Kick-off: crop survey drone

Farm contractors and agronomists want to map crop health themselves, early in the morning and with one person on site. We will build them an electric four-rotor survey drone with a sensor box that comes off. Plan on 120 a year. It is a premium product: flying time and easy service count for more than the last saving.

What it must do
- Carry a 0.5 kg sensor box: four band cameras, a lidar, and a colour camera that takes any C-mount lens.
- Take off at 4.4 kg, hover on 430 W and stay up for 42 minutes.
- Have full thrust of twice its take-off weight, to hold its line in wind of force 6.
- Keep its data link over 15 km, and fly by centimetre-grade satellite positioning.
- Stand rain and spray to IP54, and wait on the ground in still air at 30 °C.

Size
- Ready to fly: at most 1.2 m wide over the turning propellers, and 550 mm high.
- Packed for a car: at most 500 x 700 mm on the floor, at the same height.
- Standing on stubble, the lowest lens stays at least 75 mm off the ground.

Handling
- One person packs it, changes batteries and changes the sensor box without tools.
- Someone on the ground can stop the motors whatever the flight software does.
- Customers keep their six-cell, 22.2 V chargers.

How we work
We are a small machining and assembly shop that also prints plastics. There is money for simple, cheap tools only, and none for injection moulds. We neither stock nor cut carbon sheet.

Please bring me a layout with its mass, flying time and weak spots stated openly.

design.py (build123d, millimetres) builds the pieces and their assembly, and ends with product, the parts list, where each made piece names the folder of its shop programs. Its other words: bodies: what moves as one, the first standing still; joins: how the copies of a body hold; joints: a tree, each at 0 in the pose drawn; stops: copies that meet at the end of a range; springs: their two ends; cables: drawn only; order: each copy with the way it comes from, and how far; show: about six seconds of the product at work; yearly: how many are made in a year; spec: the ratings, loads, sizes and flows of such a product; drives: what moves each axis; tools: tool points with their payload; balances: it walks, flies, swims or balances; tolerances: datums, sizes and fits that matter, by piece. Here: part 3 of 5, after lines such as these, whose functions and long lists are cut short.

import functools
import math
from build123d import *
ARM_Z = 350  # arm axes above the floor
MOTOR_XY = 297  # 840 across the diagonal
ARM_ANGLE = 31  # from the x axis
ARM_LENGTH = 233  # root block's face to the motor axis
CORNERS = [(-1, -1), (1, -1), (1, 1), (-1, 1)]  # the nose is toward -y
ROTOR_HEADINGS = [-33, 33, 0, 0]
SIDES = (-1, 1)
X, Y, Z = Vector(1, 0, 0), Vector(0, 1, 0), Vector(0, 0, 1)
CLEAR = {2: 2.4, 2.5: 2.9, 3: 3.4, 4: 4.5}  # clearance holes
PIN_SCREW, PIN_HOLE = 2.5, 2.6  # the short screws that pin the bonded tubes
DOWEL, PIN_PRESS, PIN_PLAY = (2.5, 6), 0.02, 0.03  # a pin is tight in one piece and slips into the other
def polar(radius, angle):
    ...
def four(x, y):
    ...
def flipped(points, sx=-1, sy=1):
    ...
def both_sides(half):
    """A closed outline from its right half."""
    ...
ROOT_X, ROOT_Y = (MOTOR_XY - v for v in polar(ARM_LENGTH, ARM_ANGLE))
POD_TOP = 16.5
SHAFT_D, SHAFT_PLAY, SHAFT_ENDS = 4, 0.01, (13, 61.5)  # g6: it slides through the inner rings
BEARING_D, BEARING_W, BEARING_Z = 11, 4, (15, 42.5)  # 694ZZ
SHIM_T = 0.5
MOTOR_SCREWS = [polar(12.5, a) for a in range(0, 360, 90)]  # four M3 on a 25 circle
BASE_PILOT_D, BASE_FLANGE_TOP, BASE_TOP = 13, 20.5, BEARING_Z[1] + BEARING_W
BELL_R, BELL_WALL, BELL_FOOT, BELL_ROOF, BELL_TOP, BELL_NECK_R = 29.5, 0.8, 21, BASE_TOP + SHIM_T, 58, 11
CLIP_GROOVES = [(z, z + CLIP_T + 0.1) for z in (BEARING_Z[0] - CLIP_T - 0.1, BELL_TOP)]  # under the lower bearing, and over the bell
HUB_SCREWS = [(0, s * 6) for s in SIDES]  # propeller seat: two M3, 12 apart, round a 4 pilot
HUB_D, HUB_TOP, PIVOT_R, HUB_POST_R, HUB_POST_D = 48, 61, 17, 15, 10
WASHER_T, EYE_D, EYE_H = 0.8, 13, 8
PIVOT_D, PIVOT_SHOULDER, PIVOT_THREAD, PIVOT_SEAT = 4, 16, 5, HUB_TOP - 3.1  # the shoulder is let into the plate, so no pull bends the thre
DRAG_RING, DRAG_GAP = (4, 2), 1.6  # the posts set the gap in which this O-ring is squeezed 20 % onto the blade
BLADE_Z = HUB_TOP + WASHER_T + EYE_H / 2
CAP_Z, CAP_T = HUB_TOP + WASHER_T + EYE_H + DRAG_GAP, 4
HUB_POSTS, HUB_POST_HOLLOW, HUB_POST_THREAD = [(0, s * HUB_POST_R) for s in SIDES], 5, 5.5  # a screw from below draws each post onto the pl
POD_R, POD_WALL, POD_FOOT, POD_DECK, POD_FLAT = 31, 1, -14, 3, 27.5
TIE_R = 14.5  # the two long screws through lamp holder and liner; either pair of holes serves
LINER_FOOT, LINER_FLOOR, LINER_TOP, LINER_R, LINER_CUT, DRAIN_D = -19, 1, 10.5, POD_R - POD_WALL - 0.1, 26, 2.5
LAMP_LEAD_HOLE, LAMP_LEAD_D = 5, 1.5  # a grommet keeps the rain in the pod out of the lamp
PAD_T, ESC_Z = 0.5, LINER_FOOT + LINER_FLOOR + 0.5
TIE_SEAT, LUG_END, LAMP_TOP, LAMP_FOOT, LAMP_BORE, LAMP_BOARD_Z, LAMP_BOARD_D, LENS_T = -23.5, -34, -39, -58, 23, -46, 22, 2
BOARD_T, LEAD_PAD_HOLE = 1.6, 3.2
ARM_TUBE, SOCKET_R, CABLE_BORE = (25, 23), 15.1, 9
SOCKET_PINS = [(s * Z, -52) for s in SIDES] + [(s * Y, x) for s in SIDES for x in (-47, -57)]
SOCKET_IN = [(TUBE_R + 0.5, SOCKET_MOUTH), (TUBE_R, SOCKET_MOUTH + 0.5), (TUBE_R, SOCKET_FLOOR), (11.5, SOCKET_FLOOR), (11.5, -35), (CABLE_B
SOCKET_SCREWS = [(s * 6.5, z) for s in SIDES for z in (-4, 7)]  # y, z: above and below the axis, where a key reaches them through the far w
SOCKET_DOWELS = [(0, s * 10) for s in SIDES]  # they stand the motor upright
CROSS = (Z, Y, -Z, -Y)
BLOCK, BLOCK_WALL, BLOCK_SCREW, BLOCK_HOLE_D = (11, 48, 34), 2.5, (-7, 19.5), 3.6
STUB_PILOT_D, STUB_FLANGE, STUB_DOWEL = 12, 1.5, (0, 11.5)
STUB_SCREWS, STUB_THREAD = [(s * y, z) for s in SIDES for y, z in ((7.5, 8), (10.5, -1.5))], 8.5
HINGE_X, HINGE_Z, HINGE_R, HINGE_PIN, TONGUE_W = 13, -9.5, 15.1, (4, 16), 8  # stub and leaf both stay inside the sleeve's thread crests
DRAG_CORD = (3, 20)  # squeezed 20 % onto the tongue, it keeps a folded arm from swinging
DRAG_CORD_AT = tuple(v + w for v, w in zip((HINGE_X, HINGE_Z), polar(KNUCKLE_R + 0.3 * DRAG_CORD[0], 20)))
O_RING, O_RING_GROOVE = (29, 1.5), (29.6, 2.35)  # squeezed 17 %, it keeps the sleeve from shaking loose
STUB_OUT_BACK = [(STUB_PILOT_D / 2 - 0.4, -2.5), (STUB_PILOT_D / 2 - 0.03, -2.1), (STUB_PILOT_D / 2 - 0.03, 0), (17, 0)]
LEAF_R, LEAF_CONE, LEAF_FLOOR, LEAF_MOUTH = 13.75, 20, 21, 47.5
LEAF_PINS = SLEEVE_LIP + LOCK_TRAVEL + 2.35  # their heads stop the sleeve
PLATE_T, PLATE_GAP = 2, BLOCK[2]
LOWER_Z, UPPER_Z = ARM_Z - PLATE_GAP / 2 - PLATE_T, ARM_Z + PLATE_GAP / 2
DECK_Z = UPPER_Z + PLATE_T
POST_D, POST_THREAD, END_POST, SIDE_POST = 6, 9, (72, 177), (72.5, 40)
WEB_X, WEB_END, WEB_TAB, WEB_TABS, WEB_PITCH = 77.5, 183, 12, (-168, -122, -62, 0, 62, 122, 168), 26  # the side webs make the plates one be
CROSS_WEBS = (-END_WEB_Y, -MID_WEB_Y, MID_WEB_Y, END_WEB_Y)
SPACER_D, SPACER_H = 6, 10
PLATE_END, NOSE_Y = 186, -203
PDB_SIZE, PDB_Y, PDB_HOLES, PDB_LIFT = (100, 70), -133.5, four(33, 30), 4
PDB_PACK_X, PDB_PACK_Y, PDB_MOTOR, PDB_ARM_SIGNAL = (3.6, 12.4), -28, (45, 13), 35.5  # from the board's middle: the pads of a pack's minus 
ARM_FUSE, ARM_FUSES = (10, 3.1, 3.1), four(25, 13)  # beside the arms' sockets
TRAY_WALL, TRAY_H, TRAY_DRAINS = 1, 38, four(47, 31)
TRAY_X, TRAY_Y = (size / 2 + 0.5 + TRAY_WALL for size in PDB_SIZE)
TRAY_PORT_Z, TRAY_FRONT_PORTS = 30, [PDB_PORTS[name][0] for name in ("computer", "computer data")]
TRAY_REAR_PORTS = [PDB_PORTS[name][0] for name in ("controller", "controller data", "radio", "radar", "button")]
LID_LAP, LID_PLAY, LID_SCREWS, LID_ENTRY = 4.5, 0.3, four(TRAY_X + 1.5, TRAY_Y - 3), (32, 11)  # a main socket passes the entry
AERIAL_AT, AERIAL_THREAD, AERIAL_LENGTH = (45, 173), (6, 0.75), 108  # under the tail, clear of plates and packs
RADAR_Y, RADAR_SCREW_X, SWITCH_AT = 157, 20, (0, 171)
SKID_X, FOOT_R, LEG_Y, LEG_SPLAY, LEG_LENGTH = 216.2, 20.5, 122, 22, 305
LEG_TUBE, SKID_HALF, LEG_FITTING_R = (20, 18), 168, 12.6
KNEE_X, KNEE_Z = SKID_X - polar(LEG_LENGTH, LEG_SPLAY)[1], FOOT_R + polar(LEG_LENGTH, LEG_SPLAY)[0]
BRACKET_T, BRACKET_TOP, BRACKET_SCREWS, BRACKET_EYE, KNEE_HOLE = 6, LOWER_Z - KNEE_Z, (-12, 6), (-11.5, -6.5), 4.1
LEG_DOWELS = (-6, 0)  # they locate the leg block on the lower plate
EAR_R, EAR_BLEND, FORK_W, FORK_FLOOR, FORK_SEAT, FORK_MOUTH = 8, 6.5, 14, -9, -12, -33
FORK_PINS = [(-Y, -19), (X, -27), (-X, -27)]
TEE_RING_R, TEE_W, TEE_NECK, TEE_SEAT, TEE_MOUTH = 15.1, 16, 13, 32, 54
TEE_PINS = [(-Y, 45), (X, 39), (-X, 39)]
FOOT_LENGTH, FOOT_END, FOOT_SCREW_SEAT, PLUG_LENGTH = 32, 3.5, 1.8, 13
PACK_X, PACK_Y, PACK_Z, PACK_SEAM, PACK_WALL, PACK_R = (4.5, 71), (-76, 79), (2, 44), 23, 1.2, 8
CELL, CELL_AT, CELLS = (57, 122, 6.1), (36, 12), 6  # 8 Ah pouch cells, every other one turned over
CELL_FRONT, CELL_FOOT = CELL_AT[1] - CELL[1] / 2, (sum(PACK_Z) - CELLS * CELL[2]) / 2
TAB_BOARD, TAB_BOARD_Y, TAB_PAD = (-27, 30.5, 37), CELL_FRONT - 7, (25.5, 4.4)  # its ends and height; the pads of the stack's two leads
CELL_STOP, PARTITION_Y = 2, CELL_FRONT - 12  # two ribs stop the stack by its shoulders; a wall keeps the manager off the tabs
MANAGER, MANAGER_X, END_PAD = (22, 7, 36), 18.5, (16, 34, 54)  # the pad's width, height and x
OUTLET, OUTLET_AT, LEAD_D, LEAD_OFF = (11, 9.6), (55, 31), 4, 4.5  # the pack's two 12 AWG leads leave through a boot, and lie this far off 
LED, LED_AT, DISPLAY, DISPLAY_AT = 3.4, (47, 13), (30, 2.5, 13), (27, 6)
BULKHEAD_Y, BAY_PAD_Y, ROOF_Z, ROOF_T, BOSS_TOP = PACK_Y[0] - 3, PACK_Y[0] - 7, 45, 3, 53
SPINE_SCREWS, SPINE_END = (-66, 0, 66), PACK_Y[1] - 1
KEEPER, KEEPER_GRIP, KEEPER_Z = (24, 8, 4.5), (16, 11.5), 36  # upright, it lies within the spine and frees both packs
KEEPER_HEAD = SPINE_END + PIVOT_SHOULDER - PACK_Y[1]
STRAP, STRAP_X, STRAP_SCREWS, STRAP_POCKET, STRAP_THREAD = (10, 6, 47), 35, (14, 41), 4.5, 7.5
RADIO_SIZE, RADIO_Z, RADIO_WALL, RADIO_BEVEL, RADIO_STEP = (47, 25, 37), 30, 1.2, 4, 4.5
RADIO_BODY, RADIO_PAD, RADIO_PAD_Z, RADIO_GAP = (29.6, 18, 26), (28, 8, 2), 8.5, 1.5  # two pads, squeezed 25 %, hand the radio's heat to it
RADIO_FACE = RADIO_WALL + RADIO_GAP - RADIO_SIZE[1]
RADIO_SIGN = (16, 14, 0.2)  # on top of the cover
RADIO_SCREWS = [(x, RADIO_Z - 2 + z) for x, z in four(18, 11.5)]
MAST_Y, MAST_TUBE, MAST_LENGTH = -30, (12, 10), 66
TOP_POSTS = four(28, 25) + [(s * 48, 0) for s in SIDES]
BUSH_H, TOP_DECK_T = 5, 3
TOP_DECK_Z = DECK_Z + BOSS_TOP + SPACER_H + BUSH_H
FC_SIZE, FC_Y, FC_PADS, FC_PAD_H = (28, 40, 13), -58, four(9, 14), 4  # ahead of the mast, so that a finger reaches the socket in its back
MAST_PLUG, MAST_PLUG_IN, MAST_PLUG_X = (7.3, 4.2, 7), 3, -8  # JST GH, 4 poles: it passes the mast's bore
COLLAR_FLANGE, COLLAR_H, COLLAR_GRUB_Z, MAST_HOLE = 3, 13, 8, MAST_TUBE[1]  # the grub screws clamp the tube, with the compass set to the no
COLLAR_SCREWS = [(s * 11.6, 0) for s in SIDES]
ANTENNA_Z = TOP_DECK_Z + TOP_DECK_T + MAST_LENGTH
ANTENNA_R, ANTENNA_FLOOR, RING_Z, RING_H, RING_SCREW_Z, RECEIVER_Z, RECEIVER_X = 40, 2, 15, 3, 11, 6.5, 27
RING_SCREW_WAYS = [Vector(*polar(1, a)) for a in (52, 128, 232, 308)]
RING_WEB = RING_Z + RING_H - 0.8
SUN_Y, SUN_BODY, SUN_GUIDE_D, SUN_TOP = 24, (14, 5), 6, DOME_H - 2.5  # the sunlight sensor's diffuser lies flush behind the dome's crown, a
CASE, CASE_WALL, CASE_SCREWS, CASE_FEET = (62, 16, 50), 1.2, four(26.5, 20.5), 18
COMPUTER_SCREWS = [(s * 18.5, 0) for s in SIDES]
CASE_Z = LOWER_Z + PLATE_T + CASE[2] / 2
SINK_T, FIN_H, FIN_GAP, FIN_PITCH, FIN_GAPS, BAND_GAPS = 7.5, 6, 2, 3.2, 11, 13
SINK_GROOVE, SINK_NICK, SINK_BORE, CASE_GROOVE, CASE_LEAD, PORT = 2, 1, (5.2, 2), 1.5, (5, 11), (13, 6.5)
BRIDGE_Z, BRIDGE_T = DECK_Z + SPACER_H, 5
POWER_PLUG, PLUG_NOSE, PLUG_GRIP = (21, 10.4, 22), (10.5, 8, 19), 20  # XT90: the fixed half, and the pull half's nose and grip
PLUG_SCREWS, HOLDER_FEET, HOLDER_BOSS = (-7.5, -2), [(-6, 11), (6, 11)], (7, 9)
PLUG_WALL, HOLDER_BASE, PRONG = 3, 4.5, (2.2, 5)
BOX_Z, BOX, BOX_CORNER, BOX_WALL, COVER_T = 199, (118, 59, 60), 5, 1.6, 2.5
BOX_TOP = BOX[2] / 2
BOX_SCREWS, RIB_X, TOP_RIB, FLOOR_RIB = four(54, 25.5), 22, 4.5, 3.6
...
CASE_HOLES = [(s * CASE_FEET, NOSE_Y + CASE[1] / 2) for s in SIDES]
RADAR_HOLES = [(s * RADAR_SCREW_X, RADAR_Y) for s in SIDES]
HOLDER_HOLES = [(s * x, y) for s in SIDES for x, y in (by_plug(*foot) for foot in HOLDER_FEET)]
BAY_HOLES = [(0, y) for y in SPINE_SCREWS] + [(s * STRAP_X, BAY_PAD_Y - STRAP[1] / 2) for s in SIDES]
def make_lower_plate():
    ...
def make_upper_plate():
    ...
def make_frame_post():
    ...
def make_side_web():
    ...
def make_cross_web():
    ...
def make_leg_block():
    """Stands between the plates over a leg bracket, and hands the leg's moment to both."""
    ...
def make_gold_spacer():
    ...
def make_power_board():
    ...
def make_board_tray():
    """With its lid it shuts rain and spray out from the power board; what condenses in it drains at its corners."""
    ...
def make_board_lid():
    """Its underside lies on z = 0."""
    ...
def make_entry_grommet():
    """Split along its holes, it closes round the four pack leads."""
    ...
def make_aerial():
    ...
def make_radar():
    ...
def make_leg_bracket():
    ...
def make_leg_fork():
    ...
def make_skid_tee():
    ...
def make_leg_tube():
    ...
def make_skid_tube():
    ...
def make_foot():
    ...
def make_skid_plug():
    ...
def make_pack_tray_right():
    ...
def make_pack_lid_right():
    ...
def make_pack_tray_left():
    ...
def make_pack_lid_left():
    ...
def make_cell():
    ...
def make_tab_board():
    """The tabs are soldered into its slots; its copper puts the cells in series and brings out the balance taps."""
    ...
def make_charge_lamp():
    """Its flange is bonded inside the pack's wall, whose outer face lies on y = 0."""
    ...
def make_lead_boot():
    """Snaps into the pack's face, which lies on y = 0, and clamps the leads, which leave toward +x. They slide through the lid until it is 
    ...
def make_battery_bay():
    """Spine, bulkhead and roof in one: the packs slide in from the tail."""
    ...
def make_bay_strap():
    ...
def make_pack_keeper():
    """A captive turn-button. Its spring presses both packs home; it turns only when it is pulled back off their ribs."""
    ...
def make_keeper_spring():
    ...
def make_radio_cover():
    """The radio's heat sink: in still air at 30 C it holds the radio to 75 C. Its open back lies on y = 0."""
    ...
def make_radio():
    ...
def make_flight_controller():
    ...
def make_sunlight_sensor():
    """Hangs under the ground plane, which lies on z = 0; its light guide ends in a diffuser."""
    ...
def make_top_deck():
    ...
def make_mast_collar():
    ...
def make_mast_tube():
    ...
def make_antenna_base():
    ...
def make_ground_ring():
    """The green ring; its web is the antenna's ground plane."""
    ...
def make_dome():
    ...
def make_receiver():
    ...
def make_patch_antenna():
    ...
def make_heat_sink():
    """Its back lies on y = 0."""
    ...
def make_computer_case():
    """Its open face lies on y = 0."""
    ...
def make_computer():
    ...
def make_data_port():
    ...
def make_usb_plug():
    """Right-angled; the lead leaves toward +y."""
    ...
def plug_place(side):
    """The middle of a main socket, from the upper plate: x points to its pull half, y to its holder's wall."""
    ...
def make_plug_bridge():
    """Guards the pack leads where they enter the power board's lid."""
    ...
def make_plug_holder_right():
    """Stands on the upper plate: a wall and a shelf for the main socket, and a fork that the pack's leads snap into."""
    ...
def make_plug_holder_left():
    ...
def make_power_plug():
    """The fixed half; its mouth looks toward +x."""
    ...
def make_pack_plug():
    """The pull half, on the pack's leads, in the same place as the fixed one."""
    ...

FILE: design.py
# ================================================================ payload mount
def make_payload_carrier():
    wide, deep = (size / 2 + LINK_FLOAT for size in LINK_PLUG[:2])
    roof, top = LINK_Z + LINK_PLUG[2], BEAM_Z + BEAM_T
    with BuildPart() as part:
        turned([(0, SEAT_FOOT), (SEAT_R - 1, SEAT_FOOT), (SEAT_R, SEAT_FOOT + 1), (SEAT_R, BEAM_Z), (0, BEAM_Z)])  # the seat
        rods([(0, 0, BEAM_Z)], Z, 2 * NECK_RIM[0] + 0.4, 2)
        block(either(BAR_X), either(10), (BEAM_Z, BEAM_Z + BEAM_T))
        for s in SIDES:
            block((s * (BAR_X - 7), s * (BAR_X + 7)), either(BAR_POST_Y), (BEAM_Z, BEAM_Z + BEAM_T))
            block((s * (BAR_X - 16), s * (BAR_X + 4.5)), either(7.5), (BEAM_Z, top - 2.5), Mode.SUBTRACT)
            block(either(55 if s < 0 else BAR_X), (s * (BAR_POST_Y - 1), s * (BAR_POST_Y + 3)), (BEAM_Z - 1, BEAM_Z + BEAM_T))
            block((s * LATCH_FLAT, s * 25), either(20), (LATCH_Z - 13, BEAM_Z - 1), Mode.SUBTRACT)
            holes([(s * LATCH_SPRING[0], 0, LATCH_Z)], s * X, LATCH_GUIDE_D + 0.3, LATCH_FLAT)
            holes([(s * LATCH_FLAT, 0, LATCH_Z + k * LATCH_SCREW_Z) for k in SIDES], -s * X, 1.7, 7)
        for s, low, high in ((-1, roof + 1.8, BEAM_Z + BEAM_T), (1, SEAT_FOOT, BEAM_Z)):  # the leads come down the front pocket; the rear one has a roof, and opens downward
            extrude(outline([(-14, s * 7, 1), (14, s * 7, 1), (14, s * 10.5, 3), (6, s * 16.3, 6), (-6, s * 16.3, 6), (-14, s * 10.5, 3)], Plane.XY.offset(low)), high - low, mode=Mode.SUBTRACT)
        holes([(0, LINK_Y, roof + DRAIN_D / 2)], -Y, DRAIN_D, SEAT_R)
        groove = [(KEY_W / 2 + 2.5, SEAT_FOOT), (KEY_W / 2, SEAT_FOOT + 6), (KEY_W / 2, KEY_Z + 2.5)]
        extrude(outline(both_sides(groove), across_y(SEAT_R)), SEAT_R - KEY_FLOOR, mode=Mode.SUBTRACT)
        rods(at_z(four(BAR_X, BAR_POST_Y), CORNER_Z[0]), Z, 10, CORNER_Z[1] - CORNER_Z[0])
        rods([(0, RAIL_FRONT + 6, BEAM_Z + 2)], -Y, 13, 9)
        holes([(0, RAIL_FRONT + 6, BEAM_Z + 2)], -Y, LINK_SLEEVE_D, 9)  # cable eye
        block(either(LINK_D / 2 + 0.1), (RAIL_FRONT - 3, RAIL_FRONT + 6), (BEAM_Z + 2, top + 2), Mode.SUBTRACT)  # its slit
        extrude(outline([(LINK_Y, BEAM_Z - 12), (-SEAT_R, BEAM_Z - 1), (-SEAT_R, BEAM_Z), (-30, BEAM_Z), (-30, top), (LINK_Y, top)], Plane.YZ), LINK_D / 2 + 0.3, both=True, mode=Mode.SUBTRACT)
        holes(at_z(four(BAR_X, BAR_POST_Y), CORNER_Z[0]), Z, CLEAR[3], 20)
        holes(at_z(HANGER_HOLES, BEAM_Z), Z, DAMPER_HOLE, BEAM_T)
        block(either(wide), (LINK_Y - deep, LINK_Y + deep), (SEAT_FOOT, roof), Mode.SUBTRACT)
        block(either(LINK_PLUG[0] / 2 + 0.3), [LINK_Y + y for y in either(LINK_PLUG[1] / 2 + 0.3)], (roof, top), Mode.SUBTRACT)  # the plug comes down it with its leads on
    return part.part


def make_hanger():
    """Its shoulder lies on z = 0; the spigot runs down through two dampers and the carrier."""
    with BuildPart() as part:
        turned([(0, -SPIGOT_LENGTH), (SPIGOT_D / 2 - 0.3, -SPIGOT_LENGTH), (SPIGOT_D / 2, 0.3 - SPIGOT_LENGTH), (SPIGOT_D / 2, 0), (HANGER_D / 2, 0),
                (HANGER_D / 2, HANGER_LENGTH - 0.3), (HANGER_D / 2 - 0.3, HANGER_LENGTH), (0, HANGER_LENGTH)])
        blind_taps([(0, 0, -SPIGOT_LENGTH)], Z, 2.5, SPIGOT_THREAD)
        blind_taps([(0, 0, HANGER_LENGTH)], -Z, 3, POST_THREAD)
    return part.part


def make_damper():
    """A hollow ball, squeezed from 10 to 8. Its neck sits in the carrier, and its far end grips the spigot."""
    (d, h), neck, grip = DAMPER, DAMPER_HOLE / 2 + 0.1, SPIGOT_D / 2 - 0.1
    with BuildPart() as part:
        turned([(neck, -2), (neck, 0), (d / 2 - 1, 0), (d / 2 + 0.2, h / 2, 4), (d / 2 - 1.4, h), (grip, h), (grip, h - 1), (d / 2 - 2, h - 1), (d / 2 - 0.7, h / 2, 3), (neck - 0.7, 0.5), (neck - 0.7, -2)])
    return part.part


def make_latch_pin():
    with BuildPart() as part:
        turned([(0, LATCH_BACK)] + LATCH_OUT_BACK + LATCH_OUT_FRONT + [(0, LATCH_OUT_FRONT[-1][1])], Axis.X)
        holes([(LATCH_SPRING[1], 0, 0)], -X, LATCH_BORE, LATCH_SPRING[1])
    return part.part


def make_latch_spring():
    return ring(LATCH_COIL[1], LATCH_COIL[1] - 2 * LATCH_COIL[0], LATCH_SPRING[1] - LATCH_SPRING[0])


def make_latch_plate():
    wide, high, thick = LATCH_PLATE
    with BuildPart() as part:
        extrude(outline(oblong(*either(wide / 2), *either(high / 2), 3)), thick)
        holes([(0, 0, 0)], Z, LATCH_D + 0.3, thick)
        holes([(0, s * LATCH_SCREW_Z, 0) for s in SIDES], Z, 2.4, thick)
    return part.part


def make_bar_post():
    """The bar lies on its flat, toward -y, and butts against the shoulder."""
    with BuildPart() as part:
        rods([(0, 0, BAR_POST_FOOT)], Z, BAR_POST_D, CORNER_Z[0] - BAR_POST_FOOT)
        block(either(5), (BAR_POST_Y - BAR_Y, -5), (BAR_POST_FOOT, BAR_TOP), Mode.SUBTRACT)
        holes([(0, -5, BAR_SCREW_Z)], Y, 2.5, 10)
        blind_taps([(0, 0, CORNER_Z[0])], -Z, 3, BAR_POST_THREAD)
    return part.part


def make_guide_bar():
    wide, thick, long = BAR
    with BuildPart() as part:
        extrude(outline([(-wide / 2, BAR_TOP), (wide / 2, BAR_TOP), (wide / 2, BAR_TOP - long, 3), (-wide / 2, BAR_TOP - long, 3)], across_y(0)), thick)
        end = BAR_TOP - long
        extrude(outline([(0, end), (0, end + BAR_RAMP / math.tan(math.radians(RAMP_ANGLE))), (-BAR_RAMP, end)], Plane.YZ), wide, both=True, mode=Mode.SUBTRACT)
        holes([(0, 0, BAR_SCREW_Z)], -Y, CLEAR[2.5], thick)
        holes([(0, 0, BAR_END_Z)], -Y, 2.5, thick)  # takes a lens guard; a screw blanks it
    return part.part


def make_guide_pad():
    """Its back lies on y = 0."""
    wide, thick, long = GUIDE_PAD
    half = [(0, long / 2), (PAD_RAMP - thick, long / 2), (-thick, long / 2 - PAD_RAMP / math.tan(math.radians(RAMP_ANGLE)))]
    with BuildPart() as part:
        extrude(outline(half + flipped(half, 1, -1)[::-1], Plane.YZ), wide / 2, both=True)
    return part.part


def make_link_plug():
    with BuildPart() as part:
        Box(*LINK_PLUG, align=BOTTOM)
        block(either(4.1), either(1.2), (-5, 0))
    return part.part


def make_link_boot():
    with BuildPart() as part:
        Box(LINK_PLUG[0] + 2 * LINK_FLOAT - 0.1, LINK_PLUG[1] + 2 * LINK_FLOAT - 0.1, LINK_PLUG[2], align=BOTTOM)
        Box(*LINK_PLUG, align=BOTTOM, mode=Mode.SUBTRACT)
    return part.part


def make_dock_seal():
    with BuildPart() as part:
        with BuildSketch():
            Circle(DOCK_SEAL[0] / 2)
            with Locations((0, LINK_Y)):
                RectangleRounded(LINK_SOCKET[0] + 0.2, LINK_SOCKET[1] + 0.2, 1, mode=Mode.SUBTRACT)
        extrude(amount=DOCK_SEAL[1])
    return part.part


def make_link_socket():
    top = LINK_SOCKET[2]
    with BuildPart() as part:
        add(brick(LINK_SOCKET, 1))
        rods([(0, 0, 0)], -Z, LINK_HOLE - 0.2, 4)
        block(either(4.2), either(1.3), (1, top), Mode.SUBTRACT)
        chamfer(part.faces().sort_by(Axis.Z)[-1].inner_wires()[0].edges(), 1)  # the funnel that finds the plug
    return part.part


# ================================================================ sensor box
def box_outline():
    w, h, c = BOX[0] / 2, BOX_TOP, BOX_CORNER
    return both_sides([(w - c, -h), (w, c - h), (w, h - c), (w - c, h)])


def box_room():
    """The extrusion's hollow: screw ribs above and below, screw bosses in the corners, a card slot in each side"""
    w, h, (sx, sz) = BOX[0] / 2 - BOX_WALL, BOX_TOP - BOX_WALL, BOX_SCREWS[2]

    def quarter(rib):
        return [(RIB_X - 3, h), (RIB_X - 3, BOX_TOP - rib), (RIB_X + 3, BOX_TOP - rib), (RIB_X + 3, h), (sx - 3, h), (sx - 3, sz - 1.2), (sx - 1.2, sz - 3), (w, sz - 3)]

    slot = [(x, CARD_Z + z) for x, z in ((w, -1.7), (w - 2, -1.7), (w - 2, -0.2), (w, -0.2), (w, 1.8), (w - 2, 1.8), (w - 2, 3.3), (w, 3.3))]
    return both_sides(flipped(quarter(FLOOR_RIB), 1, -1) + slot + quarter(TOP_RIB)[::-1])


def make_box_shell():
    half = BOX[1] / 2
    with BuildPart() as part:
        extrude(outline(box_outline(), across_y(half)), BOX[1])
        extrude(outline(box_room(), across_y(half)), BOX[1], mode=Mode.SUBTRACT)
        for s in SIDES:
            blind_taps(at_y(BOX_SCREWS, s * half), -s * Y, 2.5, 7)
        holes(at_z(NECK_SCREWS, BOX_TOP), -Z, 3, TOP_RIB)
        holes([(0, LINK_Y, BOX_TOP)], -Z, LINK_HOLE, BOX_WALL)
        holes(at_z(MOUNT_SCREWS, -BOX_TOP), Z, CLEAR[2.5], FLOOR_RIB)
        holes(at_z(CAMERA_HOLES, -BOX_TOP), Z, CAMERA_HOLE, BOX_WALL)
        holes(at_x(SERVICE_PORTS, -BOX[0] / 2), X, SERVICE_PORT_D, BOX_WALL)
        with BuildSketch(Plane.XY.offset(BOX_TOP)):
            with Locations(*TOP_SLOTS):
                SlotOverall(*TOP_SLOT[:2])
        extrude(amount=-TOP_SLOT[2], mode=Mode.SUBTRACT)
    return part.part


def make_box_cover():
    """Its back lies on y = 0."""
    with BuildPart() as part:
        extrude(outline(box_outline(), across_y(0)), COVER_T)
        extrude(outline(oblong(-50, 50, -28, 28, 4), across_y(0)), COVER_RECESS, mode=Mode.SUBTRACT)
        with BuildSketch(across_y(-COVER_T)):
            with GridLocations(1, 2 * PANEL[1], 1, 2):
                SlotCenterToCenter(2 * SEAM_END, SEAM_W)
            with GridLocations(2 * PANEL[0], 1, 2, 1):
                Rectangle(SEAM_W, 2 * PANEL[1])
        extrude(amount=-COVER_SEAM, mode=Mode.SUBTRACT)
        with BuildSketch(across_y(0)):
            with GridLocations(1, VENT_PITCH, 1, VENT_SLOTS):
                SlotOverall(*VENT)
        extrude(amount=COVER_T, mode=Mode.SUBTRACT)
        holes(at_y(BOX_SCREWS, 0), -Y, CLEAR[2.5], COVER_T)
        holes(at_y(FILTER_SCREWS, 0), -Y, CLEAR[2], COVER_T)
    return part.part


def make_vent_filter():
    with BuildPart() as part:
        block(either(30), (0, 2), either(17))
        for x, z in FILTER_SCREWS:
            block((x - 1.5, x + 1.5), (0, 2), (0, z))
        rods(at_y(FILTER_SCREWS, 0), Y, 3.6, 3)
        holes(at_y(FILTER_SCREWS, 0), Y, 2, 3)
    return part.part


def make_neck():
    with BuildPart() as part:
        turned(NECK_OUT + NECK_IN)
        holes(at_z(NECK_SCREWS, BOX_TOP), Z, CLEAR[3], NECK_FLANGE)
        holes([(-30, 0, LATCH_HOLE_Z)], X, LATCH_HOLE, 60)
        holes([(0, 0, KEY_Z)], Y, 3, 30)
        block(either(40), either(NECK_DRAIN[0] / 2), (BOX_TOP, BOX_TOP + NECK_DRAIN[1]), Mode.SUBTRACT)  # rain runs out under the flange
    return part.part


def make_camera_plate():
    long, wide, thick = CAMERA_PLATE
    with BuildPart() as part:
        extrude(outline(oblong(*either(long / 2 - 1.5), *either(wide / 2), 4)), thick)
        holes(at_z(CAMERA_HOLES, 0), Z, CAMERA_HOLE, thick)
        holes(at_z(MOUNT_SCREWS, 0), Z, 2.5, thick)
        for s in SIDES:
            extrude(outline(oblong(-32, 32, s * 14, s * wide, 2)), thick, mode=Mode.SUBTRACT)
            extrude(outline(oblong(s * 9, s * 18, -10, 10, 2)), thick, mode=Mode.SUBTRACT)
    return part.part


def make_camera():
    with BuildPart() as part:
        Box(16, 16, 14, align=BOTTOM)
        rods([(0, 0, 0)], -Z, CAMERA_HOLE - 0.2, 4.4)
    return part.part


def make_colour_camera():
    """Has no lens of its own: its sensor lies at the C-mount's flange distance."""
    with BuildPart() as part:
        Box(16, 16, 14, align=BOTTOM)
        rods([(0, 0, 0)], -Z, CAMERA_HOLE - 0.2, CAMERA_TOP + BOX_TOP + LENS_SEAT - FLANGE_DISTANCE)
    return part.part


def make_lidar():
    with BuildPart() as part:
        Box(17, 13, 12, align=BOTTOM)
        rods([(0, 0, 0)], -Z, CAMERA_HOLE - 0.2, 4.4)
    return part.part


def make_capture_board():
    with BuildPart() as part:
        Box(BOX[0] - 2 * BOX_WALL - 0.4, BOX[1] - 0.2, BOARD_T, align=BOTTOM)
        block((10, 40), either(15), (0, 5))
        for s in SIDES:
            block(either(32), (s * 26, s * 32), (0, 5), Mode.SUBTRACT)
    return part.part


def make_lens_mount():
    with BuildPart() as part:
        turned(MOUNT_OUT + MOUNT_IN)
        holes(at_z(MOUNT_SCREWS, 0), -Z, CLEAR[2.5], MOUNT_FLANGE)
        holes([(0, 0, LENS_SCREW_Z)], -Y, 2.5, 30)
    return part.part


def make_lens():
    with BuildPart() as part:
        turned([(LENS_BORE / 2, 3.8), (C_MOUNT[0] / 2, 3.8), (C_MOUNT[0] / 2, 0), (13.5, 0), (13.5, -10), (17, -10), (18, -11), (18, -14), (17, -14), (17, -15), (18, -15), (18, -20), (17, -21),
                (14, -21), (13, -18), (LENS_BORE / 2, -18)])
        with Locations((0, 0, -15.5)):
            with PolarLocations(19.2, 12):
                Cylinder(2, 12, mode=Mode.SUBTRACT)
    return part.part


def make_lens_glass():
    with BuildPart() as part:
        turned([(0, -12), (LENS_BORE / 2, -12), (LENS_BORE / 2, -18), (6, -19), (0, -19.4)])
    return part.part


# ================================================================ standard parts
def make_cable_bush(length):
    """Its rim lies on z = 0, and it reaches toward -z."""
    r = (CABLE_BORE - 0.05) / 2
    with BuildPart() as part:
        turned([(r - 0.5, 0.8), (r + 0.7, 0.8), (r + 0.7, 0), (r, 0), (r, -length), (r - 0.3, -length), (r - 0.5, 0.2 - length)])
    return part.part


def make_grommet(hole, wall, bore):
    """Its two lips grip a wall of that thickness."""
    r = hole / 2
    with BuildPart() as part:
        turned([(bore / 2, 0.8), (r + 0.7, 0.8), (r + 0.7, 0), (r, 0), (r, -wall), (r + 0.5, -wall), (r - 0.2, -wall - 1), (bore / 2, -wall - 1)])
    return part.part


@functools.cache
def screw(kind, d, length):
    """ISO 7380 "button", ISO 4762 "cap" or a thread-forming "pan" head; the shank points to -z."""
    head, high, key = {("button", 2.5): (4.7, 1.4, 1.5), ("button", 3): (5.7, 1.65, 2), ("button", 4): (7.6, 2.2, 2.5), ("cap", 2): (3.8, 2, 1.5), ("cap", 2.5): (4.5, 2.5, 2),
                       ("cap", 3): (5.5, 3, 2.5), ("pan", 2.2): (4.2, 1.83, 1.4), ("pan", 2.9): (5.5, 2.41, 1.8)}[kind, d]
    r, tip = head / 2, 0.8 * d if kind == "pan" else 0.12 * d
    crown = {"button": [(r, 0.15 * high), (0.8 * r, 0.65 * high), (0.45 * r, high)], "cap": [(r, 0.9 * high), (0.91 * r, high)], "pan": [(r, 0.55 * high), (0.66 * r, high)]}[kind]
    with BuildPart() as part:
        turned([(0, -length), (0.1 * d if kind == "pan" else d / 2 - tip, -length), (d / 2, tip - length), (d / 2, 0), (r, 0), *crown, (0, high)])
        with BuildSketch(Plane.XY.offset(high)):
            RegularPolygon(key / 2, 6, major_radius=False)
        extrude(amount=-0.6 * high, mode=Mode.SUBTRACT)
    return part.part


def make_grub(length):
    with BuildPart() as part:
        turned([(0, 0), (1.5, 0), (1.5, 0.36 - length), (1.14, -length), (0, -length)])
        with BuildSketch():
            RegularPolygon(0.75, 6, major_radius=False)
        extrude(amount=-1.5, mode=Mode.SUBTRACT)
    return part.part


def make_nut():
    with BuildPart() as part:
        with BuildSketch():
            RegularPolygon(2.75, 6, major_radius=False)
        extrude(amount=2.4)
        Cylinder(2.5, 4, align=BOTTOM)
        holes([(0, 0, 0)], Z, 3, 4)
    return part.part


def make_insert():
    with BuildPart() as part:
        turned([(1.5, 0), (2, 0), (2, -4), (1.5, -4)])
    return part.part


def make_o_ring(seat, cord):
    with BuildPart() as part:
        Torus((seat + cord) / 2, cord / 2)
    return part.part


def dowel(d, length):
    with BuildPart() as part:
        Cylinder(d / 2, length, align=BOTTOM)
        chamfer(part.edges().filter_by(GeomType.CIRCLE), d / 10)
    return part.part


def make_arming_button():
    with BuildPart() as part:
        turned([(0, 4), (2.5, 4), (2.5, 1.5), (4.5, 1.5), (5, 1), (5, 0), (4, 0), (4, -7), (3.2, -7), (3.2, -12), (0, -12)])
    return part.part


def thin_nut(d, flats, high):
    with BuildPart() as part:
        with BuildSketch():
            RegularPolygon(flats / 2, 6, major_radius=False)
            Circle(d / 2, mode=Mode.SUBTRACT)
        extrude(amount=high)
    return part.part


# ================================================================ where the pieces go
def facing(at, way):
    """A place whose z points along way: a screw there has its head on that side."""
    return Location(Plane(Vector(at), z_dir=way))


def all_facing(points, way):
    return [facing(p, way) for p in points]


def each(frames, places):
    return [frame * place for frame in frames for place in places]


def radial(centre, way, radius):
    return facing(Vector(centre) + way * radius, way)


ARM_HEADINGS = [math.degrees(math.atan2(sy * polar(1, ARM_ANGLE)[1], sx * polar(1, ARM_ANGLE)[0])) for sx, sy in CORNERS]
ARMS = [Pos(x, y, ARM_Z) * Rot(0, 0, a) for (x, y), a in zip(four(ROOT_X, ROOT_Y), ARM_HEADINGS)]
PODS = each(ARMS, [Pos(ARM_LENGTH, 0, 0)])
LAMPS = [Pos(x, y, ARM_Z) for x, y in four(MOTOR_XY, MOTOR_XY)]
ROTORS = [lamp * Rot(0, 0, a) for lamp, a in zip(LAMPS, ROTOR_HEADINGS)]
PIVOTS = each(ROTORS, [Rot(0, 0, a) * Pos(PIVOT_R, 0, 0) for a in (0, 180)])
BEARINGS = each(PODS, [Pos(0, 0, z) for z in BEARING_Z])
LEGS = [Pos(sx * SKID_X, sy * LEG_Y, FOOT_R) * Rot(0, -sx * LEG_SPLAY, 0) for sx, sy in CORNERS]
BRACKETS = [Pos(sx * KNEE_X, sy * LEG_Y, KNEE_Z) * Rot(0, 0, 90 - 90 * sx) for sx, sy in CORNERS]
KNEES = each(LEGS, [Pos(0, 0, LEG_LENGTH)])
FEET = [facing((sx * SKID_X, sy * (SKID_HALF + FOOT_END), FOOT_R), -sy * Y) for sx, sy in CORNERS]
BAY, MAST, ANTENNA, SENSOR = Pos(0, 0, DECK_Z), Pos(0, MAST_Y, TOP_DECK_Z), Pos(0, MAST_Y, ANTENNA_Z), Pos(0, 0, BOX_Z)
COMPUTER, BRIDGE = Pos(0, NOSE_Y, CASE_Z), Pos(0, -END_POST[1], BRIDGE_Z)
RADIO = BAY * Pos(0, BULKHEAD_Y, RADIO_Z)
COLLARS = [MAST * Pos(0, 0, TOP_DECK_T), ANTENNA * Rot(0, 180, 0)]
OUTLETS = [BAY * Pos(s * OUTLET_AT[0], PACK_Y[0], OUTLET_AT[1]) * Rot(0, 90 - 90 * s, 0) for s in SIDES]
TAB_BOARDS = [BAY * Pos(s * CELL_AT[0], TAB_BOARD_Y, sum(PACK_Z) / 2) * Rot(90, 0, 90 - 90 * s) for s in SIDES]
POWER_PLUGS = [BAY * plug_place(s) for s in SIDES]
TRAY = Pos(0, PDB_Y, LOWER_Z + PLATE_T)
CONTROLLER = BAY * Pos(0, FC_Y, ROOF_Z + ROOF_T + FC_PAD_H)
MAST_PLUGS = [CONTROLLER * Pos(MAST_PLUG_X, FC_SIZE[1] / 2 - MAST_PLUG_IN, FC_SIZE[2] / 2) * Rot(-90, 0, 0), ANTENNA * Pos(0, 0, RECEIVER_Z + MAST_PLUG_IN) * Rot(180, 0, 0)]
DATA_PORT = COMPUTER * Pos(0, CASE[1] / 2, CASE_WALL - CASE[2] / 2)
USB_PLACE = DATA_PORT * Pos(0, 0, -11)
LATCHES = [SENSOR * Pos(0, 0, LATCH_Z) * Rot(0, 0, 90 - 90 * s) for s in SIDES]
COVERS = [SENSOR * Rot(0, 0, a) * Pos(0, -BOX[1] / 2, 0) for a in (0, 180)]
BARS = [SENSOR * Pos(sx * BAR_X, 0, 0) * Rot(0, 0, 90 + 90 * sy) for sx, sy in CORNERS]
BOOTS = each(POWER_PLUGS, [Pos(-POWER_PLUG[0] / 2, 0, 0) * Rot(0, -90, 0)])
CAMERA_TOP = CAMERA_PLATE_Z + CAMERA_PLATE[2]
SPIGOT_END = LOWER_Z - HANGER_LENGTH - SPIGOT_LENGTH
KEEPER_PLACE = BAY * Pos(0, PACK_Y[1], KEEPER_Z) * Rot(-90, 0, 0)

# Every screw and grub screw that runs in metal is set with medium threadlocker.
FASTENERS = {  # name: what it is, and where each copy bears
    "Motor screw": (("button", 3, 6), each(PODS, all_facing(at_z(MOTOR_SCREWS, POD_TOP - POD_DECK), -Z))),
    "Hub screw": (("cap", 3, 10), each(ROTORS, all_facing(at_z(HUB_SCREWS, HUB_TOP), Z))),
    "Post screw": (("button", 2.5, 12), each(ROTORS, all_facing(at_z(HUB_POSTS, BELL_TOP), -Z))),
    "Socket screw": (("button", 3, 8), each(PODS, all_facing(at_x(SOCKET_SCREWS, -POD_FLAT), X))),
    "Tie screw": (("cap", 3, 40), each(LAMPS, all_facing([(s * TIE_R, 0, TIE_SEAT) for s in SIDES], -Z))),
    "Socket pin screw": (("button", PIN_SCREW, 4), each(PODS, [radial((x, 0, 0), way, SOCKET_R) for way, x in SOCKET_PINS])),
    "Leaf pin screw": (("button", PIN_SCREW, 3), each(ARMS, [radial((LEAF_PINS, 0, 0), way, LEAF_R) for way in CROSS])),
    "Stub screw": (("button", 3, 10), each(ARMS, all_facing(at_x(STUB_SCREWS, -BLOCK_WALL), -X))),
    "Lower frame screw": (("button", 3, 8), all_facing(at_z(BLOCK_HOLES + POST_HOLES, LOWER_Z), -Z)),
    "Upper frame screw": (("button", 3, 8), all_facing(at_z(BLOCK_HOLES + POST_HOLES[2:], DECK_Z), Z)),
    "Leg bolt": (("cap", 3, 45), all_facing(at_z(LEG_HOLES, DECK_Z), Z)),
    "Knee bolt": (("button", 4, 14), each(KNEES, [radial((0, 0, 0), -Y, FORK_W / 2)])),
    "Bracket screw": (("button", 3, 4), [facing((b * Pos(BRACKET_EYE[0], 0, BRACKET_EYE[1])).position - Y * BRACKET_T / 2, -Y) for b in BRACKETS]),
    "Fork pin screw": (("button", PIN_SCREW, 4), each(KNEES, [radial((0, 0, z), way, LEG_FITTING_R) for way, z in FORK_PINS])),
    "Tee pin screw": (("button", PIN_SCREW, 4), each(LEGS, [radial((0, 0, z), way, LEG_FITTING_R) for way, z in TEE_PINS])),
    "Skid pin screw": (("button", PIN_SCREW, 4), each(LEGS, [radial((0, 0, 0), -Z, TEE_RING_R)])),
    "Foot screw": (("pan", 2.9, 13), each(FEET, [facing((0, 0, FOOT_SCREW_SEAT), -Z)])),
    "Board screw": (("button", 3, 14), all_facing(at_z(PDB_PLACES, LOWER_Z + PLATE_T + PDB_LIFT + BOARD_T), Z)),
    "Lid screw": (("pan", 2.2, 6.5), each([TRAY], all_facing(at_z(LID_SCREWS, TRAY_H + TRAY_WALL), Z))),
    "Radar screw": (("button", 3, 6), all_facing(at_z(RADAR_HOLES, LOWER_Z + PLATE_T), Z)),
    "Case screw": (("cap", 3, 8), all_facing(at_z(CASE_HOLES, LOWER_Z), -Z)),
    "Sink screw": (("button", 2.5, 12), each([COMPUTER], all_facing(at_y(CASE_SCREWS, SINK_BORE[1] - SINK_T), -Y))),
    "Bridge screw": (("button", 3, 25), all_facing(at_z(POST_HOLES[:2], BRIDGE_Z + BRIDGE_T), Z)),
    "Plug screw": (("button", 2.5, 8), each(POWER_PLUGS, all_facing([(x, POWER_PLUG[1] / 2 + PLUG_WALL, 0) for x in PLUG_SCREWS], Y))),
    "Holder screw": (("pan", 2.9, 9.5), all_facing(at_z(HOLDER_HOLES, UPPER_Z), -Z)),
    "Bay screw": (("button", 3, 8), all_facing(at_z(BAY_HOLES, UPPER_Z), -Z)),
    "Strap screw": (("button", 3, 10), each([BAY], all_facing([(s * STRAP_X, BAY_PAD_Y - STRAP[1], z) for s in SIDES for z in STRAP_SCREWS], -Y))),
    "Radio screw": (("pan", 2.2, 9.5), each([BAY], all_facing(at_y(RADIO_SCREWS, BULKHEAD_Y - RADIO_SIZE[1]), -Y))),
    "Deck screw": (("cap", 3, 22), each([MAST], all_facing(at_z(TOP_POSTS, TOP_DECK_T), Z))),

    "Collar screw": (("cap", 2.5, 10), each(COLLARS[:1], all_facing(at_z(COLLAR_SCREWS, COLLAR_FLANGE), Z))),
    "Antenna screw": (("cap", 2.5, 8), each(COLLARS[1:], all_facing(at_z(COLLAR_SCREWS, COLLAR_FLANGE), Z))),
    "Computer screw": (("button", 2.5, 5), each([COMPUTER], all_facing(at_y(COMPUTER_SCREWS, CASE[1]), Y))),
    "Receiver screw": (("button", 2.5, 10), each([ANTENNA], all_facing([(s * RECEIVER_X, 0, 1) for s in SIDES], -Z))),
    "Ring screw": (("button", 2.5, 5), each([ANTENNA], [radial((0, 0, RING_SCREW_Z), way, ANTENNA_R) for way in RING_SCREW_WAYS])),
    "Hanger screw": (("button", 3, 8), all_facing(at_z(HANGER_HOLES, LOWER_Z + PLATE_T), Z)),
    "Damper screw": (("button", 2.5, 8), all_facing(at_z(HANGER_HOLES, SPIGOT_END - HANGER_WASHER[2]), -Z)),
    "Bar post screw": (("button", 3, 20), each([SENSOR], all_facing(at_z(four(BAR_X, BAR_POST_Y), CORNER_Z[1]), Z))),
    "Bar screw": (("button", 2.5, 8), each(BARS, [facing((0, -BAR_Y - BAR[1], BAR_SCREW_Z), -Y)])),
    "Bar end screw": (("button", 2.5, 3), each(BARS, [facing((0, -BAR_Y - BAR[1], BAR_END_Z), -Y)])),
    "Latch screw": (("pan", 2.2, 6.5), each(LATCHES, all_facing([(LATCH_FLAT + LATCH_PLATE[2], 0, s * LATCH_SCREW_Z) for s in SIDES], X))),
    "Neck screw": (("button", 3, 6), each([SENSOR], all_facing(at_z(NECK_SCREWS, BOX_TOP + NECK_FLANGE), Z))),
    "Key screw": (("button", 3, 6), [SENSOR * radial((0, 0, KEY_Z), Y, NECK_RIM[0])]),
    "Lens screw": (("button", 2.5, 10), [SENSOR * radial((0, 0, LENS_SCREW_Z - BOX_TOP), -Y, C_MOUNT[0] / 2 + 10)]),
    "Mount screw": (("cap", 2.5, 10), each([SENSOR], all_facing(at_z(MOUNT_SCREWS, -BOX_TOP - MOUNT_FLANGE), -Z))),
    "Cover screw": (("button", 2.5, 8), each(COVERS, all_facing(at_y(BOX_SCREWS, -COVER_T), -Y))),
    "Filter screw": (("cap", 2, 4), each(COVERS, all_facing(at_y(FILTER_SCREWS, -COVER_T), -Y))),
}
CLIPS = each(ROTORS, [Pos(0, 0, low + 0.05) for low, _ in CLIP_GROOVES])
POD_DOWELS = each(PODS, all_facing(at_x(SOCKET_DOWELS, -POD_FLAT), -X))
STUB_DOWELS = each(ARMS, all_facing(at_x([STUB_DOWEL], -BLOCK_WALL), X))
DAMPERS = each([SENSOR], all_facing(at_z(HANGER_HOLES, BEAM_Z + BEAM_T), Z) + all_facing(at_z(HANGER_HOLES, BEAM_Z), -Z))
HINGE_BUSHES = each(ARMS, [facing((STUB_OUT_BACK[0][1], 0, 0), -X)])
LEAF_BUSHES = each(ARMS, [facing((LEAF_FLOOR, 0, 0), X)])
POD_BUSHES = each(PODS, [facing((SOCKET_IN[-1][1], 0, 0), -X)])
GROMMETS = each([COMPUTER], [radial((0, CASE[1] / 2, CASE_LEAD[1]), s * X, CASE[0] / 2) for s in SIDES])
TRAY_GROMMETS = each([TRAY], all_facing([(x, -TRAY_Y, TRAY_PORT_Z) for x in TRAY_FRONT_PORTS], -Y) + all_facing([(x, TRAY_Y, TRAY_PORT_Z) for x in TRAY_REAR_PORTS], Y))
PORT_CAPS = each([SENSOR], all_facing(at_x(SERVICE_PORTS, -BOX[0] / 2), -X))
COLLAR_NUTS = [collar * nut for collar, t in zip(COLLARS, (TOP_DECK_T, ANTENNA_FLOOR)) for nut in all_facing(at_z(COLLAR_SCREWS, -t), -Z)]
MAST_GRUBS = each(COLLARS, [radial((0, 0, COLLAR_GRUB_Z), s * X, MAST_TUBE[0] / 2 + 3) for s in SIDES])
INSERTS = each([BAY], all_facing([(x, MAST_Y + y, BOSS_TOP) for x, y in TOP_POSTS], Z) + all_facing([(0, y, 0) for y in SPINE_SCREWS], -Z)
               + all_facing([(s * STRAP_X, BAY_PAD_Y, z) for s in SIDES for z in STRAP_SCREWS], -Y) + [facing((0, SPINE_END, KEEPER_Z), Y)])


def copies(piece, places):
    return [place * piece for place in places]


def screws(name):
    size, places = FASTENERS[name]
    return copies(screw(*size), places)


def standing(points, z):
    return [Pos(x, y, z) for x, y in points]


if __name__ == "__main__":
    root_block, lamp_barrel, gold_spacer = make_root_block(), make_lamp_barrel(), make_gold_spacer()
    short_bush = make_cable_bush(LEAF_FLOOR - HINGE_X)
    assembly = Compound(children=[
        Pos(0, 0, LOWER_Z) * make_lower_plate(),  # Lower plate-1
        Pos(0, 0, UPPER_Z) * make_upper_plate(),  # Upper plate-1
        *copies(make_frame_post(), standing(POST_HOLES, LOWER_Z + PLATE_T)),  # Frame post
        *copies(make_side_web(), [Location(Plane.YZ.offset(s * WEB_X - PLATE_T / 2)) * Pos(0, ARM_Z, 0) for s in SIDES]),  # Side web
        *copies(make_cross_web(), [Location(across_y(y + PLATE_T / 2)) * Pos(0, ARM_Z, 0) for y in CROSS_WEBS]),  # Cross web
        *copies(make_leg_block(), each(BRACKETS, [Pos(0, 0, BRACKET_TOP + PLATE_T)])),  # Leg block
        *copies(dowel(*DOWEL), each(BRACKETS, [Pos(x, 0, BRACKET_TOP + 0.2) for x in LEG_DOWELS])),  # Leg dowel
        TRAY * Pos(0, 0, PDB_LIFT) * make_power_board(),  # Power board-1
        *copies(brick(ARM_FUSE), each([TRAY], standing(ARM_FUSES, PDB_LIFT + BOARD_T))),  # Arm fuse
        TRAY * make_board_tray(),  # Board tray-1
        TRAY * Pos(0, 0, TRAY_H) * make_board_lid(),  # Board lid-1
        TRAY * Pos(0, PDB_PACK_Y, TRAY_H) * make_entry_grommet(),  # Entry grommet-1
        *copies(make_grommet(CASE_LEAD[0], TRAY_WALL, 3.5), TRAY_GROMMETS),  # Tray grommet
        *copies(make_nut(), all_facing(at_z(PDB_PLACES, LOWER_Z), -Z)),  # Board nut
        Pos(0, RADAR_Y, LOWER_Z) * make_radar(),  # Radar-1
        Pos(*SWITCH_AT, DECK_Z) * make_arming_button(),  # Arming button-1
        facing((*SWITCH_AT, UPPER_Z), -Z) * thin_nut(8, 13, 4),  # Button nut-1
        *copies(make_aerial(), standing(AERIAL_HOLES, LOWER_Z)),  # Aerial
        *copies(thin_nut(AERIAL_THREAD[0], 10, 3), standing(AERIAL_HOLES, LOWER_Z + PLATE_T)),  # Aerial nut
        # arms
        *copies(root_block, ARMS[:2]),  # Front root block
        *copies(root_block, ARMS[2:]),  # Rear root block
        *copies(make_hinge_stub(), ARMS),  # Hinge stub
        *copies(dowel(*DOWEL), STUB_DOWELS),  # Stub dowel
        *copies(dowel(*HINGE_PIN), each(ARMS, [facing((HINGE_X, -HINGE_PIN[1] / 2, HINGE_Z), Y)])),  # Hinge pin
        *copies(make_o_ring(O_RING_GROOVE[0], O_RING[1]), each(ARMS, [facing((STUB_FLANGE + O_RING_GROOVE[1] - O_RING[1] / 2, 0, 0), X)])),  # Sleeve O-ring
        *copies(make_hinge_leaf(), ARMS),  # Hinge leaf
        *copies(ring(DRAG_CORD[0], 0, DRAG_CORD[1]), each(ARMS, all_facing(at_y([DRAG_CORD_AT], -DRAG_CORD[1] / 2), Y))),  # Drag cord
        *copies(make_lock_sleeve(), ARMS),  # Lock sleeve
        *copies(make_arm_tube(), each(ARMS, [Pos(LEAF_FLOOR, 0, 0) * Rot(0, 90, 0)])),  # Arm tube
        *copies(make_pod_socket(), PODS),  # Pod socket
        *copies(dowel(*DOWEL), POD_DOWELS),  # Pod dowel
        *copies(make_saddle(), PODS),  # Saddle
        *copies(make_cable_bush(HINGE_X - STUB_OUT_BACK[0][1]), HINGE_BUSHES),  # Hinge bush
        *copies(short_bush, LEAF_BUSHES),  # Leaf bush
        *copies(short_bush, POD_BUSHES),  # Pod bush
        *copies(make_pod(), PODS),  # Pod
        *copies(make_liner(), PODS),  # Liner
        *copies(make_grommet(LAMP_LEAD_HOLE, LINER_FLOOR, LAMP_LEAD_D), each(PODS, [facing((0, 0, LINER_FOOT), -Z)])),  # Lamp grommet
        *copies(ring(23, 7, PAD_T), each(PODS, [Pos(0, 0, ESC_Z - PAD_T)])),  # Thermal pad
        *copies(make_motor_controller(), each(PODS, [Pos(0, 0, ESC_Z)])),  # Motor controller
        *copies(make_tie_spacer(), each(LAMPS, standing([(s * TIE_R, 0) for s in SIDES], LINER_FOOT + LINER_FLOOR))),  # Tie spacer
        *copies(make_lamp_holder(), LAMPS),  # Lamp holder
        *copies(make_lamp_board(), each(LAMPS, [Pos(0, 0, LAMP_BOARD_Z) * Rot(180, 0, 0)])),  # Lamp board
        *copies(lamp_barrel, LAMPS[:2]),  # Front lamp barrel
        *copies(lamp_barrel, LAMPS[2:]),  # Rear lamp barrel
        *copies(make_lamp_lens(), each(LAMPS, [Pos(0, 0, LAMP_FOOT + 1)])),  # Lamp lens
        # motors and propellers
        *copies(make_motor_base(), PODS),  # Motor base
        *copies(make_stator_core(), PODS),  # Stator
        *copies(make_winding(), PODS),  # Winding
        *copies(make_bearing_outer(), BEARINGS),  # Bearing outer ring
        *copies(ring(6, SHAFT_D, BEARING_W), BEARINGS),  # Bearing inner ring
        *copies(make_bearing_spacer(), each(ROTORS, [Pos(0, 0, BEARING_Z[0] + BEARING_W)])),  # Bearing spacer
        *copies(make_shaft(), ROTORS),  # Shaft
        *copies(ring(6, SHAFT_D, SHIM_T), each(ROTORS, [Pos(0, 0, BASE_TOP)])),  # Shim
        *copies(make_e_clip(), CLIPS),  # E-clip
        *copies(make_bell(), ROTORS),  # Bell
        *copies(make_magnet_ring(), ROTORS),  # Magnet ring
        *copies(make_hub_plate(), ROTORS),  # Hub plate
        *copies(make_hub_cap(), ROTORS),  # Hub cap
        *copies(make_blade_cw(), each(PIVOTS[0:2] + PIVOTS[4:6], [Pos(0, 0, BLADE_Z)])),  # Blade CW
        *copies(make_blade_ccw(), each(PIVOTS[2:4] + PIVOTS[6:8], [Pos(0, 0, BLADE_Z)])),  # Blade CCW
        *copies(ring(9, 4.3, WASHER_T), each(PIVOTS, [Pos(0, 0, HUB_TOP)])),  # Friction washer
        *copies(make_o_ring(*DRAG_RING), each(PIVOTS, [Pos(0, 0, CAP_Z - DRAG_GAP / 2)])),  # Blade O-ring
        *copies(shoulder_screw(PIVOT_SHOULDER, PIVOT_THREAD), each(PIVOTS, [Pos(0, 0, PIVOT_SEAT + PIVOT_SHOULDER)])),  # Pivot screw
        # landing gear
        *copies(make_leg_bracket(), BRACKETS),  # Leg bracket
        *copies(make_leg_fork(), KNEES),  # Leg fork
        *copies(make_leg_tube(), each(LEGS, [Pos(0, 0, TEE_SEAT)])),  # Leg tube
        *copies(make_skid_tee(), LEGS),  # Skid tee
        *copies(make_skid_tube(), each(LEGS[:2], [Pos(0, LEG_Y - SKID_HALF, 0) * Rot(-90, 0, 0)])),  # Skid tube
        *copies(make_skid_plug(), each(FEET, [Pos(0, 0, FOOT_END)])),  # Skid plug
        *copies(make_foot(), FEET),  # Foot
        # batteries
        BAY * make_battery_bay(),  # Battery bay-1
        *copies(make_insert(), INSERTS),  # Insert
        *copies(make_bay_strap(), each([BAY], standing(BAY_HOLES[-2:], 0))),  # Bay strap
        BAY * make_pack_tray_left(),  # Left pack tray-1
        BAY * make_pack_lid_left(),  # Left pack lid-1
        BAY * make_pack_tray_right(),  # Right pack tray-1
        BAY * make_pack_lid_right(),  # Right pack lid-1
        *copies(make_cell(), [BAY * Pos(s * CELL_AT[0], CELL_AT[1], CELL_FOOT + k * CELL[2]) for s in SIDES for k in range(CELLS)]),  # Cell
        *copies(brick((50, 120, CELL_FOOT - PACK_Z[0] - PACK_WALL)), [BAY * Pos(s * CELL_AT[0], CELL_AT[1], PACK_Z[0] + PACK_WALL) for s in SIDES]),  # Cell pad
        *copies(brick((END_PAD[0], PACK_Y[1] - PACK_WALL - CELL_FRONT - CELL[1], END_PAD[1])),
                [BAY * Pos(s * END_PAD[2], (PACK_Y[1] - PACK_WALL + CELL_FRONT + CELL[1]) / 2, (sum(PACK_Z) - END_PAD[1]) / 2) for s in SIDES]),  # End pad
        *copies(make_tab_board(), TAB_BOARDS),  # Tab board
        *copies(brick(MANAGER), [BAY * Pos(s * MANAGER_X, PARTITION_Y - MANAGER[1] / 2, (sum(PACK_Z) - MANAGER[2]) / 2) for s in SIDES]),  # Battery manager
        *copies(brick(DISPLAY), [BAY * Pos(s * DISPLAY_AT[0], PACK_Y[1] - PACK_WALL - DISPLAY[1] / 2, DISPLAY_AT[1]) for s in SIDES]),  # Battery display
        *copies(make_charge_lamp(), [BAY * Pos(s * LED_AT[0], PACK_Y[0], LED_AT[1]) for s in SIDES]),  # Charge lamp
        *copies(make_lead_boot(), OUTLETS),  # Lead boot
        *copies(make_pack_plug(), POWER_PLUGS),  # Pack plug
        KEEPER_PLACE * make_pack_keeper(),  # Pack keeper-1
        KEEPER_PLACE * Pos(0, 0, KEEPER[2]) * make_keeper_spring(),  # Keeper spring-1
        KEEPER_PLACE * Pos(0, 0, KEEPER_HEAD) * shoulder_screw(PIVOT_SHOULDER, PIVOT_THREAD),  # Keeper screw-1
        # radio, top deck and mast
        RADIO * make_radio(),  # Radio-1
        *copies(brick(RADIO_PAD), [RADIO * Pos(0, RADIO_FACE, s * RADIO_PAD_Z) * Rot(90, 0, 0) for s in SIDES]),  # Radio pad
        RADIO * make_radio_cover(),  # Radio cover-1
        RADIO * Pos(0, (RADIO_BEVEL - RADIO_SIZE[1]) / 2, RADIO_SIZE[2] / 2) * brick(RADIO_SIGN),  # Radio sign-1
        *copies(ring(7, 0, FC_PAD_H), each([CONTROLLER], standing(FC_PADS, -FC_PAD_H))),  # Controller damper
        CONTROLLER * make_flight_controller(),  # Flight controller-1
        *copies(brick(MAST_PLUG), MAST_PLUGS),  # Mast plug
        *copies(gold_spacer, each([MAST], standing(TOP_POSTS, -BUSH_H - SPACER_H)) + standing(POST_HOLES[:2], DECK_Z)),  # Gold spacer
        *copies(ring(10, 3.2, BUSH_H), each([MAST], standing(TOP_POSTS, -BUSH_H))),  # Deck bush
        MAST * make_top_deck(),  # Top deck-1
        *copies(make_mast_collar(), COLLARS),  # Mast collar
        *copies(thin_nut(2.5, 5, 2), COLLAR_NUTS),  # Collar nut
        *copies(make_grub(3), MAST_GRUBS),  # Mast grub screw
        COLLARS[0] * make_mast_tube(),  # Mast tube-1
        ANTENNA * make_antenna_base(),  # Antenna base-1
        ANTENNA * Pos(0, 0, RECEIVER_Z) * make_receiver(),  # Receiver-1
        ANTENNA * make_ground_ring(),  # Ground ring-1
        ANTENNA * Pos(0, SUN_Y, RING_WEB) * make_sunlight_sensor(),  # Sunlight sensor-1
        ANTENNA * Pos(0, 0, RING_Z + RING_H) * make_patch_antenna(),  # Patch antenna-1
        ANTENNA * Pos(0, 0, RING_Z + RING_H) * make_dome(),  # Dome-1
        # nose
        COMPUTER * make_computer_case(),  # Computer case-1
        *copies(make_grommet(CASE_LEAD[0], CASE_WALL, 3.5), GROMMETS),  # Grommet
        COMPUTER * make_heat_sink(),  # Heat sink-1
        COMPUTER * make_computer(),  # Computer-1
        DATA_PORT * make_data_port(),  # Data port-1
        USB_PLACE * make_usb_plug(),  # USB plug-1
        BRIDGE * make_plug_bridge(),  # Plug bridge-1
        BAY * make_plug_holder_left(),  # Left plug holder-1
        BAY * make_plug_holder_right(),  # Right plug holder-1
        *copies(make_power_plug(), POWER_PLUGS),  # Power plug
        *copies(brick((11, 7, 8), 3), BOOTS),  # Plug boot
        # payload mount
        SENSOR * make_payload_carrier(),  # Payload carrier-1
        *copies(make_damper(), DAMPERS),  # Damper
        *copies(make_hanger(), standing(HANGER_HOLES, LOWER_Z - HANGER_LENGTH)),  # Hanger
        *copies(ring(*HANGER_WASHER), standing(HANGER_HOLES, SPIGOT_END - HANGER_WASHER[2])),  # Hanger washer
        *copies(make_bar_post(), each(BARS, [Pos(0, -BAR_POST_Y, 0)])),  # Bar post
        *copies(make_guide_bar(), each(BARS, [Pos(0, -BAR_Y, 0)])),  # Guide bar
        *copies(make_latch_pin(), LATCHES),  # Latch pin
        *copies(make_latch_spring(), each(LATCHES, [facing((LATCH_SPRING[0], 0, 0), X)])),  # Latch spring
        *copies(make_latch_plate(), each(LATCHES, [Pos(LATCH_FLAT, 0, 0) * Rot(0, 90, 0) * Rot(0, 0, 90)])),  # Latch plate
        SENSOR * Pos(0, LINK_Y, LINK_Z) * make_link_plug(),  # Link plug-1
        SENSOR * Pos(0, LINK_Y, LINK_Z) * make_link_boot(),  # Link boot-1
        *copies(brick((8, 6, 9), 1), [SENSOR * Pos(x, RAIL_FRONT - 3, BEAM_Z - 2.5) for x in RAIL_PLUG_X[::2]]),  # Rail plug
        SENSOR * Pos(RAIL_PLUG_X[1], RAIL_FRONT - 3, BEAM_Z - 3) * brick((16, 6, 10), 1),  # Payload power plug-1
        SENSOR * Pos(-RAIL_PLUG_X[1], RAIL_FRONT - 3, BEAM_Z - 2.5) * brick((11, 6, 9), 1),  # Payload data plug-1
        # sensor box
        SENSOR * make_box_shell(),  # Box shell-1
        *copies(make_grommet(SERVICE_PORT_D, BOX_WALL, 0), PORT_CAPS),  # Port cap
        *copies(make_box_cover(), COVERS),  # Box cover
        *copies(make_vent_filter(), each(COVERS, [Pos(0, -COVER_RECESS, 0)])),  # Vent filter
        *copies(make_guide_pad(), each(COVERS, [Pos(s * (BAR_X + 1), -COVER_T, 0) for s in SIDES])),  # Guide pad
        SENSOR * make_neck(),  # Neck-1
        SENSOR * Pos(0, LINK_Y, BOX_TOP) * make_link_socket(),  # Link socket-1
        SENSOR * Pos(0, 0, BOX_TOP) * make_dock_seal(),  # Dock seal-1
        SENSOR * Pos(0, 0, CAMERA_PLATE_Z) * make_camera_plate(),  # Camera plate-1
        *copies(make_camera(), each([SENSOR], standing(CAMERAS, CAMERA_TOP))),  # Camera
        SENSOR * Pos(0, 0, CAMERA_TOP) * make_colour_camera(),  # Colour camera-1
